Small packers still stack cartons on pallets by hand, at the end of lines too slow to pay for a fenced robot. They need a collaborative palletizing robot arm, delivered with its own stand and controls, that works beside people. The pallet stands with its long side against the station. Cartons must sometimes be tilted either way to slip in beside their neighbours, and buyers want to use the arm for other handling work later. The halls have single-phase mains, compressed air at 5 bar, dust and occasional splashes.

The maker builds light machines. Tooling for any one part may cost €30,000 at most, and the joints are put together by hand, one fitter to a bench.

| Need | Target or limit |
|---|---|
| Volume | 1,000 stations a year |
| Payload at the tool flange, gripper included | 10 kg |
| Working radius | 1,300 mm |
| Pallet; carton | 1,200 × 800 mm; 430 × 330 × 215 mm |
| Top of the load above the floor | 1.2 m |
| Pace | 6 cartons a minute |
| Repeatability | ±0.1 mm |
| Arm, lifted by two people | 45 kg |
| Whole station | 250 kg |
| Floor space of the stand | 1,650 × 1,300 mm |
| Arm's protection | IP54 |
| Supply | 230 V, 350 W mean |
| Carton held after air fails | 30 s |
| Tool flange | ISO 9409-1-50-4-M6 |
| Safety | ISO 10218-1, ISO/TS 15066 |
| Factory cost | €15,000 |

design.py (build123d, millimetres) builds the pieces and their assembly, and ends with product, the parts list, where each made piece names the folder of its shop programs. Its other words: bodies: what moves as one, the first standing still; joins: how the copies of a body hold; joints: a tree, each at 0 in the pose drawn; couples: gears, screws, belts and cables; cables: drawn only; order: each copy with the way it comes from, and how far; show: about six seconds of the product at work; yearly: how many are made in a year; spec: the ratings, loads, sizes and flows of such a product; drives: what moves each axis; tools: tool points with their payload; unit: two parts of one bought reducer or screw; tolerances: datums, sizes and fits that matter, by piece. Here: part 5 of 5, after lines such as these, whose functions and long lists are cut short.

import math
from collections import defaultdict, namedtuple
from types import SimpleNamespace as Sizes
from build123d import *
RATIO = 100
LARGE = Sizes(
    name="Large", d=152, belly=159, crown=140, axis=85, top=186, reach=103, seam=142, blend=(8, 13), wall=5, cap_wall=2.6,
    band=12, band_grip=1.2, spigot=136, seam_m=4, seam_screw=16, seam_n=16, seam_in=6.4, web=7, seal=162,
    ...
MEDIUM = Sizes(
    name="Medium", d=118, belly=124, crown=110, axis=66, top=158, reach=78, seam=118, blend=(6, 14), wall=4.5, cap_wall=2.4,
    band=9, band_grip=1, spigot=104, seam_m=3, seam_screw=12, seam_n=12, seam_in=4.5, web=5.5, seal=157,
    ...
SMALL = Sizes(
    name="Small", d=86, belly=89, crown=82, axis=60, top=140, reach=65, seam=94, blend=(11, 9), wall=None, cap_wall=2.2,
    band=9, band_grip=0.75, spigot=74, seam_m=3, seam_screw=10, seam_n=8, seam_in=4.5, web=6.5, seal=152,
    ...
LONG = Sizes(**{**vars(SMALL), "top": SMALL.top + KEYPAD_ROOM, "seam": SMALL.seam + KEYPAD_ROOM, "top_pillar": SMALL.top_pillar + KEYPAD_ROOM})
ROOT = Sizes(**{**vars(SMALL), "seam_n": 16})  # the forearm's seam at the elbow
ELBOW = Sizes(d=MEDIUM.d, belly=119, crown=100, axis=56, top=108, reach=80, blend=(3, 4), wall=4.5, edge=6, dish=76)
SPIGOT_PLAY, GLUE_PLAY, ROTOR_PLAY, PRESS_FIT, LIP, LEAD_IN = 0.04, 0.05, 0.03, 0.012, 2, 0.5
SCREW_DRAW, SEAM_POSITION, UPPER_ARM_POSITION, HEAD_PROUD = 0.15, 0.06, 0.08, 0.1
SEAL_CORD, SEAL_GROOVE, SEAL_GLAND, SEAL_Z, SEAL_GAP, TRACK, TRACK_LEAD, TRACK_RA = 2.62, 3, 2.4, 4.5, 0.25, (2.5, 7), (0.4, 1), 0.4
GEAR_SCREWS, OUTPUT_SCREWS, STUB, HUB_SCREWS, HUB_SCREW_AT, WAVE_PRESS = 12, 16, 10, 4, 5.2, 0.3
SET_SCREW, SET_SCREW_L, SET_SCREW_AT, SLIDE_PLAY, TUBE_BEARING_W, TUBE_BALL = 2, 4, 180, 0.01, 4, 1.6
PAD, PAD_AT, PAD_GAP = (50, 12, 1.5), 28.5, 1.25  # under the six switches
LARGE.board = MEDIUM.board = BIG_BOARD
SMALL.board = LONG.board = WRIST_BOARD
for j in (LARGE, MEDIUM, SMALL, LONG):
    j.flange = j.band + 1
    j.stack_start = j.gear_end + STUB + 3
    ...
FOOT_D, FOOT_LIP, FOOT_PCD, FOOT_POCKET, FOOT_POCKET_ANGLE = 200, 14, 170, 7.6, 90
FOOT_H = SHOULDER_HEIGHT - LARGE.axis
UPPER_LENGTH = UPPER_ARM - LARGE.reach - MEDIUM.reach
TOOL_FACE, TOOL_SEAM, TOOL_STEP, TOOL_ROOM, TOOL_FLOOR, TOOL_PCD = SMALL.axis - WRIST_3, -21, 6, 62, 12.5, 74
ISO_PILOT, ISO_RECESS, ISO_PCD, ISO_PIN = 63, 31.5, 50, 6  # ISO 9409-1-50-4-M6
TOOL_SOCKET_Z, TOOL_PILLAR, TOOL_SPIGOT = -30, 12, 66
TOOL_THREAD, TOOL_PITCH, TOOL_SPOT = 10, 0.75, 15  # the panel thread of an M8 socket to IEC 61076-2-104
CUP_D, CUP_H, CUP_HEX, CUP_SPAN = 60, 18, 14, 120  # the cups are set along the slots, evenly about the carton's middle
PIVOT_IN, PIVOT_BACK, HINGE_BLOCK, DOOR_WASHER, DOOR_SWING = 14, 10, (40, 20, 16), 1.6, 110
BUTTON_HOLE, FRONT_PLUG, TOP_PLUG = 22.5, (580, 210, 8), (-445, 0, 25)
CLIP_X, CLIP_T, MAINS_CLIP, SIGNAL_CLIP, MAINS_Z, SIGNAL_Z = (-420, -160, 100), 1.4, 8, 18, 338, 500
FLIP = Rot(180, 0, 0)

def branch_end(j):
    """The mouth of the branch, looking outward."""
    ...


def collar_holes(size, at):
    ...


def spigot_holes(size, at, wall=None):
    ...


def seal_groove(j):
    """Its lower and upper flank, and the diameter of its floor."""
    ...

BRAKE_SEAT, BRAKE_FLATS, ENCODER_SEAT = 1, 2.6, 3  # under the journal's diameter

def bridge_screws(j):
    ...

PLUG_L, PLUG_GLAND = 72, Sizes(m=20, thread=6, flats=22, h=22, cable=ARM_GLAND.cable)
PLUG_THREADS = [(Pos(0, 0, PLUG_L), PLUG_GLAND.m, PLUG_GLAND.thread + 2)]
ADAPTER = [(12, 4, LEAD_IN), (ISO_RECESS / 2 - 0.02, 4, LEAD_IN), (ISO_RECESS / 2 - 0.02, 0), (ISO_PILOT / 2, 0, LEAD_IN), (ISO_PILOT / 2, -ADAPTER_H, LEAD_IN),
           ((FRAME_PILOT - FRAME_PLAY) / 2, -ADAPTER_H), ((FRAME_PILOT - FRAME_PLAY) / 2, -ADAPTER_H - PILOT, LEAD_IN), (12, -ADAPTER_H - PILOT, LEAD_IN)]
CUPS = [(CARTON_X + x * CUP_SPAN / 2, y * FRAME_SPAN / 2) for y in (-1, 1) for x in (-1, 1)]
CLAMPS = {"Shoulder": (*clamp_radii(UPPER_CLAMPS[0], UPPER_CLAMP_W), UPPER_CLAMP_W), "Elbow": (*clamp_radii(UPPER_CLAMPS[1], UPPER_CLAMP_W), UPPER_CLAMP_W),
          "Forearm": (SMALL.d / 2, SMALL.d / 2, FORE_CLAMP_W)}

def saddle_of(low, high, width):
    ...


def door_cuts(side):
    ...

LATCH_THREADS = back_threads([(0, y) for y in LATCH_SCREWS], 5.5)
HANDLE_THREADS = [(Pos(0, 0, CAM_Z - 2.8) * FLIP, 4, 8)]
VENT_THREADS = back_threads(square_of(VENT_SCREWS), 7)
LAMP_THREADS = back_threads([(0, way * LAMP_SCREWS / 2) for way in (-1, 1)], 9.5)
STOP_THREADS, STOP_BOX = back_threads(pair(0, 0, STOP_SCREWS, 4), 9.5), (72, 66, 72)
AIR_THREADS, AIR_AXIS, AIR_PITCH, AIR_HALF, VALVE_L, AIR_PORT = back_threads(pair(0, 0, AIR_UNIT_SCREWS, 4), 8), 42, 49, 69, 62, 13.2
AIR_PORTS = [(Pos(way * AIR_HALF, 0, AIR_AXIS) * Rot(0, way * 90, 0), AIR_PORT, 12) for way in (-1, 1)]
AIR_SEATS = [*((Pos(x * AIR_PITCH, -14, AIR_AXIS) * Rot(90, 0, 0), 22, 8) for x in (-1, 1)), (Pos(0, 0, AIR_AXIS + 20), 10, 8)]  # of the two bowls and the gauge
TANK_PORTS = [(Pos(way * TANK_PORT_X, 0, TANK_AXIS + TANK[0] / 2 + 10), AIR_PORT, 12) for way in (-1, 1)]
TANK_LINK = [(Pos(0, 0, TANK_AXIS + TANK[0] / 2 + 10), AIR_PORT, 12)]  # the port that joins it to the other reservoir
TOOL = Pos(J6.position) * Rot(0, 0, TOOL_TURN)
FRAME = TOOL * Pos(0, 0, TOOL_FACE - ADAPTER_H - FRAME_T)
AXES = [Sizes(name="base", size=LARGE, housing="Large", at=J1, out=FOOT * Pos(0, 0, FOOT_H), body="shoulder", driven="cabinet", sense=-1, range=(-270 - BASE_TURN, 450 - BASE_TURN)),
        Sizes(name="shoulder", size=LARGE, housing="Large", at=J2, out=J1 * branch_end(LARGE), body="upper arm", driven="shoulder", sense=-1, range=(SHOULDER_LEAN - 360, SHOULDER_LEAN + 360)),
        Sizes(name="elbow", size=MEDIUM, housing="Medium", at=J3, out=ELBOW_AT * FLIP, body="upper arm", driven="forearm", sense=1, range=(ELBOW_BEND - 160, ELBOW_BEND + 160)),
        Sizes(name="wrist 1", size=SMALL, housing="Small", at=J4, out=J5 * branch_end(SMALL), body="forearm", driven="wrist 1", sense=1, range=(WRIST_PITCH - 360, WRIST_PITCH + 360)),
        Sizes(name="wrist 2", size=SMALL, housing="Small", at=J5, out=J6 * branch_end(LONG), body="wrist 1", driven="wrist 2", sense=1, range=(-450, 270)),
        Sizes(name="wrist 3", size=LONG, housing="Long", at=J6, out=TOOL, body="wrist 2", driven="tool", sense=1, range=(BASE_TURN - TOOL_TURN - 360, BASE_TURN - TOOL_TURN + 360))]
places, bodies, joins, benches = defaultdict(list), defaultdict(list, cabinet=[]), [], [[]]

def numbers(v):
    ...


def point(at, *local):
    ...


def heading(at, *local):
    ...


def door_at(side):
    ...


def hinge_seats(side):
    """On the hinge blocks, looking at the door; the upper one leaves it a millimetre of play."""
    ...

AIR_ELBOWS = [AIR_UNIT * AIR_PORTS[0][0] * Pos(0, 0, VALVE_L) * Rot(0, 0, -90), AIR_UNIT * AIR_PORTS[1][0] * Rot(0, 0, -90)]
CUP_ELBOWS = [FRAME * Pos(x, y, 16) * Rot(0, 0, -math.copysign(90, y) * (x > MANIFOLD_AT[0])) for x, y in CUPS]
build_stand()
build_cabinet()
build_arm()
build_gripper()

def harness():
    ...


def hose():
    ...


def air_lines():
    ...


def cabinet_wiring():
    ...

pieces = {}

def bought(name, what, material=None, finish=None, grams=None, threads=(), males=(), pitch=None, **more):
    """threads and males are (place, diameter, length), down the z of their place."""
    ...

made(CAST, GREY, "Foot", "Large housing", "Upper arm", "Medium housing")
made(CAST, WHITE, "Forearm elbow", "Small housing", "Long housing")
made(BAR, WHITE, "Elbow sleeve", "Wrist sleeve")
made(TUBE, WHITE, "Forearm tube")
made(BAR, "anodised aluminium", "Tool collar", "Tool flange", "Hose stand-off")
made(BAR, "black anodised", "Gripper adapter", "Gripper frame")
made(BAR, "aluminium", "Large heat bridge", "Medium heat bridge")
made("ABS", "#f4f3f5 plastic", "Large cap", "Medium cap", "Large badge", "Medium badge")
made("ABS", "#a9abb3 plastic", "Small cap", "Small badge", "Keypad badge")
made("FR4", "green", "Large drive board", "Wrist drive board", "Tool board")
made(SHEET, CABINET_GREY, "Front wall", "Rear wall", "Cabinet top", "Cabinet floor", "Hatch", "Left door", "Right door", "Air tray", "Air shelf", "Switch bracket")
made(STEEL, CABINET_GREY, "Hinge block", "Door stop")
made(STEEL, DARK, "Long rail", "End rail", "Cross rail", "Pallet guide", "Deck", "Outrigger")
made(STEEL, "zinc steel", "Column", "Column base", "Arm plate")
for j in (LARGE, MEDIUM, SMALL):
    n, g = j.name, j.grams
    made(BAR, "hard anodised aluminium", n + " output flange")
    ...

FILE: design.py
for name in places:
    kind, _, size = name.split(",")[0].rpartition(" ")
    if kind in ("Cap screw", "Countersunk screw", "Button screw", "Set screw", "Dowel"):
        bought(name, {"Cap": "ISO4762", "Cou": "ISO10642", "But": "ISO7380", "Set": "ISO4026", "Dow": "ISO2338"}[kind[:3]] + " " + size)
    elif kind == "Pillar":
        length = int(size[3:])
        bought(name, f"male-female hexagon standoff M3 x {length} + 6, 5.5 across flats, brass", "brass", "brass", 0.223 * length, [(Pos(0, 0, length), 3, 6)], [(Pos(0, 0, -0.75), 3, 5.25)])
    elif size == "mark":
        bought(name, "self-adhesive polycarbonate scale label", "PC", "#1536a0 plastic", 0.1, flexible=True)
    elif size == "clamp":
        low, high, width = CLAMPS[kind.split()[0]]
        bought(name, f"T-bolt band clamp {round(low + high)} x {width} with M6 saddle", "stainless steel 304", "stainless steel", {"Shoulder": 115, "Elbow": 80, "Forearm": 78}[kind.split()[0]], [(saddle_of(low, high, width), 6, 10.5)], flexible=True)
    elif size == "lens":
        bought(name, "wall-mounted signal lamp, three colours, 24 V 3 W", "PC", {"Green": "#35e0b0", "Amber": "#a88a20", "Red": "#8a2a1e"}[kind] + " plastic", 15)

bought("Thermal pad", "thermal pad 50 x 12 x 1.5, ultra-soft silicone, insulating, 5 W/mK", "silicone", "#8fa4b8 rubber", 2.7)
bought("Nut M16", "ISO4032 M16")
bought("Nut M10x1", "ISO4035 M10x1")
bought("Clinch nut M3", "CLINCH M3")
bought("Clinch nut M4", "CLINCH M4")
bought("Clinch stud", "STUD M5x10")
bought("Flange nut", "serrated flange nut M5, class 8, zinc plated, DIN 6923", "steel, class 8", "zinc steel", 2.1, [(Pos(0, 0, 5), 5, 5)])
bought("Door washer", "NYLON M6")
bought("Pivot screw, thread lock", "shoulder screw 6 x 10, M5, ISO 7379, 12.9", "alloy steel", "blackened steel", 6, males=[(Pos(), 5, 9.5)])
bought("Tube plug", "ribbed end plug for tube 100 x 50 x 3", "LDPE", "black plastic", 28)
bought("Leveller", "bolt-down levelling foot M16 x 100, swivelling steel base 80 with lug, sold with its M12 floor anchor", "steel", "blackened steel", 720, males=[(Pos(0, 0, 120), 16, 86)])
bought("Filter grille", "louvred filter grille 150 x 150 with captive steel nuts", "ABS", "#dcdce4 plastic", 140, VENT_THREADS)
bought("Fan", "fan 120 x 38, 24 V 6 W", "PBT", "black plastic", 250)
bought("Fan guard", "finger guard for a 120 mm fan", "steel", "chrome", 30)
bought("Signal lamp", "wall-mounted signal lamp, three colours, 24 V 3 W", "ABS", "#dddcd6 plastic", 260, LAMP_THREADS)
bought("Stop box", "emergency stop station, two normally closed contacts", "PC", "#a5a7b4 plastic", 190, STOP_THREADS)
bought("Emergency stop button", "emergency stop station, two normally closed contacts", "PC", "#d0401e plastic", 30)
bought("Power button", "lit push button 22 mm, 24 V", "PA6", "#1c5cc0 plastic", 30, males=[(Pos(), 22, 14)])
bought("Release pendant", "hand pendant, IP65, with a key switch of seven positions, a shrouded hold-to-run button, magnet back and 6 m lead, 24 V", "ABS", "#e0b818 plastic", 260)
bought("Stop relay", "two-channel safety relay with two instant and two off-delayed contacts, 0.6 s, 24 V, for a 35 mm rail", "PC", "#e0b818 plastic", 235)
bought("Buffer module", "capacitor buffer module 48 V, 2 A for 1 s, for a 35 mm rail", "aluminium", "aluminium", 740)
bought("DIN rail", "top hat rail 35 x 7.5, EN 60715, slotted, 150 long", "steel", "zinc steel", 52)
bought("Button nut", "panel nut M22 x 1", "brass", "nickel", 6, [(Pos(0, 0, 5), 22, 5)])
bought("Earth lug", "insulated ring lug for an M5 stud, 2.5 mm2", "copper, tinned", "tin", 0.85)
GLAND = "cable gland M20 x 1.5, long thread, cable 7 to 13 mm, nylon, IP68"
bought("Cable gland", GLAND, "PA6", "black plastic", 13, males=[(Pos(), 20, 11)])
bought("Wall gland", GLAND, "PA6", "black plastic", 13, males=[(Pos(), 20, 11)])
bought("Gland nut", GLAND, "PA6", "black plastic", 2, [(Pos(0, 0, 6), 20, 6)])
SMALL_GLAND = "cable gland M12 x 1.5, long thread, cable 3 to 6.5 mm, nylon, IP68"
bought("Signal gland", SMALL_GLAND, "PA6", "black plastic", 4, males=[(Pos(), 12, 8)])
bought("Signal gland nut", SMALL_GLAND, "PA6", "black plastic", 1, [(Pos(0, 0, 5), 12, 5)])
bought("Gland stopper", "blanking pin 5 mm for an unused gland", "PA6", "black plastic", 0.4)
for name, (_, _, hole), grams in (("Front hole plug", FRONT_PLUG, 0.4), ("Top hole plug", TOP_PLUG, 1.9)):
    bought(name, f"blind rubber grommet for a {hole} mm hole", "rubber EPDM", "black rubber", grams)
bought("Wall grommet", "rubber grommet for a 14 mm hole, 14 x 5, 2 mm panel", "rubber", "black rubber", 1.4)
bought("Door seal", "self-adhesive EPDM sealing strip 11 x 2, cut from the roll", "rubber EPDM", "black rubber", 12)
bought("Hatch seal", "self-adhesive closed-cell EPDM foam strip 18 x 2, cut from the roll", "foam", "black rubber", 7)
bought("Arm plate seal", "self-adhesive closed-cell EPDM foam strip 8 x 7, cut from the roll", "foam", "black rubber", 7)
for name, d in (("Mains clip", MAINS_CLIP), ("Signal clip", SIGNAL_CLIP)):
    bought(name, f"P-clip for {d} mm of cable, on an M5 stud", "PA6", "black plastic", 0.1 * d)
bought("Tray grommet", "rubber grommet for a 14 mm hole, 14 x 10, 1.5 mm panel", "rubber", "black rubber", 1.06)
bought("Controller", "robot controller 100 to 240 V AC with two-pole mains switch and 10 A fuses, 48 V 30 A DC drive rail and fused 2 A control rail, CAN FD bus, with safety relay, contactors, brake chopper, 24 V I/O and Ethernet", "steel", "#3a3d44 paint", 12000)
bought("Vacuum generator", "vacuum ejector with normally open 24 V valve and silencer, 85 kPa, 190 l/min", "aluminium", "aluminium", 420)
bought("Vacuum reservoir", "reservoir 5 l on feet, three ports G1/4, -0.95 to 10 bar", "stainless steel 304", "stainless steel", 1900, TANK_PORTS + TANK_LINK)
bought("Outer reservoir", "reservoir 5 l on feet, one port G1/4, -0.95 to 10 bar", "stainless steel 304", "stainless steel", 1900, TANK_LINK)
bought("Check valve", "vacuum non-return valve G1/4 for 8 mm tube", "aluminium", "aluminium", 20, males=[(Pos(), AIR_PORT, 10)])
bought("Vacuum valve", "latching 3/2 vacuum valve G1/4 for 8 mm tube, two coils 24 V 2 W", "aluminium", "black paint", 180, males=[(Pos(), AIR_PORT, 10)])
bought("Hose outlet", "90 degree flange elbow for corrugated conduit NW36", "PA6", "black plastic", 90)
bought("Hose holder", "conduit holder NW36", "PA6", "black plastic", 70)
bought("Flush pull", "flush pull 60 x 110", "stainless steel 304", "stainless steel", 120)
LATCH, AIR = "flush cabinet latch 120 x 30 with lock and friction spindle", "filter, regulator and lubricator G1/4 with gauge, 10 bar"
bought("Latch plate", LATCH, "zinc die casting", "#c4c6d0 paint", 110, LATCH_THREADS)
bought("Latch handle", LATCH, "zinc die casting", "chrome", 70, HANDLE_THREADS)
bought("Latch cam", "latch cam 53 mm with square hole", "steel", "zinc steel", 25)
bought("Air unit", AIR, "aluminium", "black paint", 520, AIR_THREADS + AIR_PORTS + AIR_SEATS)
bought("Air gauge", AIR, "steel", "white paint", 50, males=[(Pos(), 10, 7)])
bought("Filter bowl", AIR, "PC", "clear", 40, males=[(Pos(), 22, 7)])
bought("Oiler bowl", AIR, "PC", "clear", 40, males=[(Pos(), 22, 7)])
bought("Slide valve", "hand slide valve G1/4", "aluminium", "#1478c8 paint", 70, [(Pos(0, 0, VALVE_L), AIR_PORT, 12)], [(Pos(), AIR_PORT, 10)])
bought("Air elbow", "push-in elbow G1/4 for 8 mm tube", "PBT", "white plastic", 20, males=[(Pos(), AIR_PORT, AIR_PORT * 0.8)])
bought("Cup elbow", "push-in elbow M5 for 4 mm tube", "PBT", "white plastic", 4, males=[(Pos(), 5, 4)])
bought("Pressure switch", "digital pressure switch 30 x 30 with panel clip, 24 V", "PBT", "#dedede plastic", 45)
BULKHEAD = "latched bulkhead socket, size 3A, 48 V 40 A with bus contacts"
bought("Base socket", BULKHEAD, "zinc die casting", "#6c7078 paint", 38)
bought("Socket lever", BULKHEAD, "steel", "zinc steel", 7)
bought("Base plug", "latched plug, size 3A, entry M20, 48 V 40 A with bus contacts", "zinc die casting", "#6c7078 paint", 70, PLUG_THREADS)
bought("Plug gland", "cable gland M20 x 1.5, cable 7 to 13 mm, nickel-plated brass, IP68", "brass", "nickel", 28, males=[(Pos(), PLUG_GLAND.m, PLUG_GLAND.thread)])
bought("Tool socket", "M8 panel socket, eight pins, IEC 61076-2-104, panel thread M10 x 0.75", "brass", "nickel", 8, males=[(Pos(), TOOL_THREAD, 9)], pitch=TOOL_PITCH)
bought("Rating plate", "self-adhesive polycarbonate rating label 55 x 70", "PC", "#d4d6dc plastic", 1.8, flexible=True)
bought("Keypad", "self-adhesive membrane keypad 36 mm with status light", "PET", "black plastic", 4)
CUP = "vacuum suction cup 60 mm, flat, silicone, on an M10 x 1 bulkhead stem, 95 N"
bought("Cup stem", CUP, "aluminium", "aluminium", 14, [(Pos(0, 0, 16), 5, 6)], [(Pos(0, 0, 16), 10, 16)])
bought("Suction cup", CUP, "silicone", "#d8d8d8 rubber", 8)
bought("Vacuum manifold", "push-in manifold, one 8 mm port and four 4 mm ports with self-closing flow valves", "aluminium", "aluminium", 60)
bought("Carton", "carton 430 x 330 x 215", "card", "#c8935c paint", 450, prop=True)


def hinge(name, fixed, moving, at, **more):
    return {"name": name, "type": "hinge", "on": fixed, "moves": moving, "at": numbers(at.position), "axis": numbers(heading(at)), **more}


def door_joints():
    for k, (side, name) in enumerate(((-1, "left"), (1, "right")), 1):
        pivot, latch = Pos(hinge_seats(side)[0].position) * Rot(90 - 90 * side, 0, 0), door_at(side) * Pos(door_cuts(side)[0][:2])
        yield hinge(name + " door", "cabinet", name + " door", pivot, range=[0, DOOR_SWING], after={name + " latch": 90})
        yield hinge(name + " latch", name + " door", name + " latch", latch, holds_by=[f"Latch handle-{k}", f"Latch plate-{k}"])  # stops inside it leave a quarter turn


def fits():
    """What is held closer than the rest: the face that a piece seats on, then each seat with its fit, and the holes of its seams."""
    spot = lambda p: [p[0], 0, p[1]] if len(p) == 2 else list(p)

    def row(face, *seats, seams=(), zone=SEAM_POSITION, more=()):
        """A seam is (size, its place, True for a collar). Its face is a datum too, and its holes hold their position from it."""
        datums, features = [spot(face), spot(seats[0][:-1])], [{"at": spot(p), "size": fit, "ra": 1.6} for *p, fit in seats]
        for size, at, collar in seams:
            on_face = point(at, size.spigot / 2 + 2, 0, 0)
            if abs((on_face - Vector(datums[0])).dot(heading(at))) > 0.01:
                datums.append(numbers(on_face))
            holes = collar_holes(size, at) if collar else spigot_holes(size, at)[:-1]
            features += [{"at": numbers(point(h.at, 0, 0, -3)), "d": h.tap or h.d, "position": zone} for h in holes]
        return {"general": "ISO 2768-mK", "datums": datums, "features": features + list(more)}
    spigot = lambda size, z: ((size.spigot - SPIGOT_PLAY) / 2, z, "h7")
    branch_bore = lambda j, size: (j.reach - 1, size.spigot / 2, j.axis, "H7")
    length = lambda *p: {"at": spot(p), "place": 0.05}
    yield "Tool flange", row((ISO_PILOT / 2 - 2, TOOL_FACE), (ISO_RECESS / 2, TOOL_FACE + 3, "H7"), (ISO_PILOT / 2, TOOL_FACE + 3, "h8"), ((TOOL_SPIGOT - SPIGOT_PLAY) / 2, TOOL_SEAM + 1, "h7"))
    yield "Tool collar", row((SMALL.spigot / 2 + 2, 0), (SMALL.spigot / 2, -1, "H7"), (TOOL_SPIGOT / 2, TOOL_SEAM + 2, "H7"), seams=[(SMALL, Pos(), True)])
    yield "Gripper adapter", row((ISO_RECESS / 2 + 2, 0), (ADAPTER[1][0], 2, "h7"))
    yield "Foot", row((FOOT_D / 2 - 5, 0), (LARGE.spigot / 2, FOOT_H - 1, "H7"), seams=[(LARGE, Pos(0, 0, FOOT_H), True)])
    yield "Upper arm", row((LARGE.d / 2 - 2, 0), spigot(LARGE, -1), spigot(MEDIUM, UPPER_LENGTH + 1), seams=[(LARGE, Pos(), False), (MEDIUM, Pos(0, 0, UPPER_LENGTH) * FLIP, False)],
                           zone=UPPER_ARM_POSITION)
    yield "Forearm elbow", row((MEDIUM.spigot / 2 + 2, 0), (MEDIUM.spigot / 2, 1, "H7"), branch_bore(ELBOW, SMALL), seams=[(MEDIUM, FLIP, True), (ROOT, branch_end(ELBOW), True)])
    for name, size in (("Elbow sleeve", ROOT), ("Wrist sleeve", SMALL)):
        yield name, row((SMALL.d / 2 - 2, 0), spigot(SMALL, -1), seams=[(size, Pos(), False)])
    for name, j in (("Large", LARGE), ("Medium", MEDIUM), ("Small", SMALL), ("Long", LONG)):
        stator = [(0, j.stator / 2, j.stack_start + 2, "H7")] * (j.stator < j.gear_body)
        yield name + " housing", row((j.gear_pcd / 2, j.seat), (j.gear_body / 2, j.seat + 5, "H7"), *stator, (j.pilot_d / 2, j.sleeve - 2, "H7"), (seal_groove(j)[2] / 2, SEAL_Z, "H8"), branch_bore(j, j),
                                     seams=[(j, branch_end(j), True)], more=[length(0, (j.pilot_d + j.sleeve_d) / 4, j.sleeve)])
    for j in (LARGE, MEDIUM, SMALL):
        yield j.name + " bearing plate", row((j.sleeve_d / 2 - 1, j.sleeve), ((j.pilot_d - SPIGOT_PLAY) / 2, j.sleeve - 1, "h7"), (j.bearing / 2, j.sleeve + 2, "H7"), (j.brake_pilot / 2, j.plate_top - 1, "H7"),
                                             more=[length(j.sleeve_d / 2 - 2, j.plate_top)])
        yield j.name + " motor shaft", row((j.stub / 2 - 1, j.gear_end + STUB), (j.stub / 2, j.gear_end + 2, "H7"), ((j.journal + PRESS_FIT) / 2, j.sleeve, "js5"),
                                           ((j.rotor_bore - ROTOR_PLAY) / 2, j.stack_start + 2, "h7"), ((j.journal - ENCODER_SEAT) / 2, j.disc_seat + 2, "h6"), more=[length(j.shaft_bore / 2 + 1, j.shaft_end)])
        yield j.name + " output flange", row((j.out_d / 2 - 1, 0), (j.out_d / 2, 1, "H7"), spigot(j, -1), ((j.tube_seat + GLUE_PLAY) / 2, -2, "H7"), seams=[(j, Pos(), False)],
                                             more=[{"at": spot((j.track / 2, SEAL_Z)), "size": "h8", "ra": TRACK_RA}])
        yield j.name + " cable tube", row(((j.tube + j.tube_seat) / 4, j.web), (j.tube_seat / 2, 2, "h7"), ((j.tube_seat - SLIDE_PLAY) / 2, j.tube_length - 2, "h6"))
        if j.bridge:
            yield j.name + " heat bridge", {"general": "ISO 2768-mK", "datums": [numbers(bridge_screws(j)[0].position + Vector(3, 0))], "features": [length(0, -PAD_AT, j.pillar - PAD_GAP)]}


def pose(seconds, base, shoulder, elbow, tool, tilt=0):
    """A move that keeps the flange level, but for the tilt."""
    return {"move": {"base": base, "shoulder": shoulder, "elbow": elbow, "wrist 1": shoulder + elbow, "wrist 2": tilt, "wrist 3": tool}, "seconds": seconds}


product = {
    "name": "Collaborative palletizing robot arm, six axes, on its cabinet",
    "yearly": 1000,
    "pieces": pieces,
    "bodies": dict(bodies),
    "joins": joins,
    "joints": [*(hinge(a.name, *(a.body, a.driven)[::a.sense], a.at, range=list(a.range)) for a in AXES),
               *(hinge(a.name + " rotor", a.body, a.name + " rotor", a.at) for a in AXES), *door_joints()],
    "couples": [{"follows": a.name + " rotor", "drive": a.name, "ratio": -RATIO * a.sense, "between": [a.input, a.output], "unit": True} for a in AXES],
    # rated is the gear's torque at full speed without end. Stretched out with 10 kg, shoulder and elbow pass it and stay under their peak;
    #   the controller keeps each cycle's mean torque and the motors' heat within their limits
    "drives": [{"joint": a.name, "by": [a.stator, a.rotor], "rated": a.size.rated, "peak": a.size.peak, "speed": a.size.speed, "brake": True} for a in AXES],
    "tools": [{"on": "Tool flange-1", "at": numbers(point(TOOL, 0, 0, TOOL_FACE)), "payload_kg": 10}],
    # Rails. Mains, 100 to 240 V AC, 10 A: cord through a sealed gland, the controller's own switch and fuses. The cord's plug at the hall's socket cuts the mains when a pallet blocks the doors. The earth wire has its own stud on the cabinet's floor. Each door, the hatch and the column have a strap;
    #   the column's screws bond the deck by its bare threads. A green wire goes up the arm, and from each board by a pillar to its housing.
    # Drive rail, 48 V DC, 30 A peak, for the motors' bridges only: controller, through its two contactors, by the 12 mm cable to the base socket; from there a red and a black wire go
    #   from board to board through each tube and branch, 2.5 mm2 as far as the elbow and 0.75 mm2 behind the 10 A fuse on the elbow's board. The brake chopper is on the arm's side of the contactors.
    # Control rail, 48 V DC, fused 2 A: controller, through its safety relay, in the violet cable beside the CAN pair. It feeds each board's logic, gate drivers and brake, and the tool board,
    #   which has a 1 A fuse of its own. The motors cannot feed it.
    # Each drive board feeds its motor (three orange wires; 32, 20 and 8 A peak), its brake (two blue ones, 24 V by pulses from the control rail) and its dual encoder (two grey pairs, 5 V and RS-485).
    #   The last one also reads the keypad. The tool board gives the tool socket 24 V, two inputs, two outputs and RS-485.
    # 24 V DC, 3 A: controller to signal lamp, power button, release pendant, stop relay, fan, the ejector's valve, the vacuum valve and the pressure switches, each on its cable. The carton and
    #   pallet sensors and the conveyor's run signal come through a gland in the right end, and the network through one in the left end; a scanner or an outside stop takes the spare gland.
    # Stop, category 1. The button's two contacts drop the stop relay. Its instant contacts have the drives ramp down along the path within 0.5 s, with logic and encoders alive: the heaviest carton
    #   then asks 190 N of the cups' 380. After 0.6 s its delayed contacts drop the controller's relay, which cuts both rails: the bridges lose their gate drive and the brakes close.
    #   If the mains fail, the buffer module carries the control rail and the 24 V through the same ramp, and the motors feed the drive rail.
    # Brake release, with the stop tripped and no drive power. The pendant's key picks one axis, and stays in the switch at 0. While its button is held the control rail alone comes on, and that one board
    #   lifts its brake in pulses; the other five stay shut. The board closes it again if its encoder sees the axis move 0.2 degrees the way that its weight pulls, so the arm can be lifted
    #   or swung off a person and does not sink. The lead is long enough to hold the arm with the other hand.
    # Air, 5 bar: hose, slide valve, filter, regulator, ejector; the oiler runs dry. Vacuum: ejector, check valve, two joined reservoirs, vacuum valve, a tube inside the conduit, manifold, four cups.
    #   The vacuum valve stays as it was last set, and only a pulse vents the cups. Without mains the ejector runs on; without air the reservoirs hold a carton that leaks 6 l/min with twice its weight for 41 s,
    #   while the supply's switch has the arm set it down. A cup that lifts shuts its own port in the manifold.
    # The ranges are those of the bare arm; the conduit and the cabinet leave room for palletizing only, which the controller's limits keep to
    "cables": [*hose(), *harness(), *air_lines(), *cabinet_wiring()],
    "order": benches[0],
    "tolerances": dict(fits()),
    "show": [pose(1, 0, -12, 2, 0), pose(0.9, 0, 10, 12, -170), pose(1.7, -82, 4, 8, 20, 12), pose(1.2, -90, -32, -2, 192), pose(0.8, -90, -4, 8, 192), pose(1.4, 0, 0, 0, 0)],
    # 40 kg for the arm; the cabinet, underframe, controller, hose pack and gripper are an estimate of 195 kg
    "spec": {"grams": 235000, "volts": 230, "watts": 350,
             "flows": [{"of": "air", "bar": 5, "in": numbers(point(AIR_ELBOWS[0], 20, 0, 16)), "out": numbers(point(AIR_ELBOWS[1], 20, 0, 16)), "bore": 6},
                       {"of": "air", "bar": 0.85, "in": numbers(point(FRAME, *CUPS[0], -CUP_HEX - CUP_H + 3)), "out": numbers(point(CUP_ELBOWS[0], 10, 0, 8)), "bore": 2}]},
}
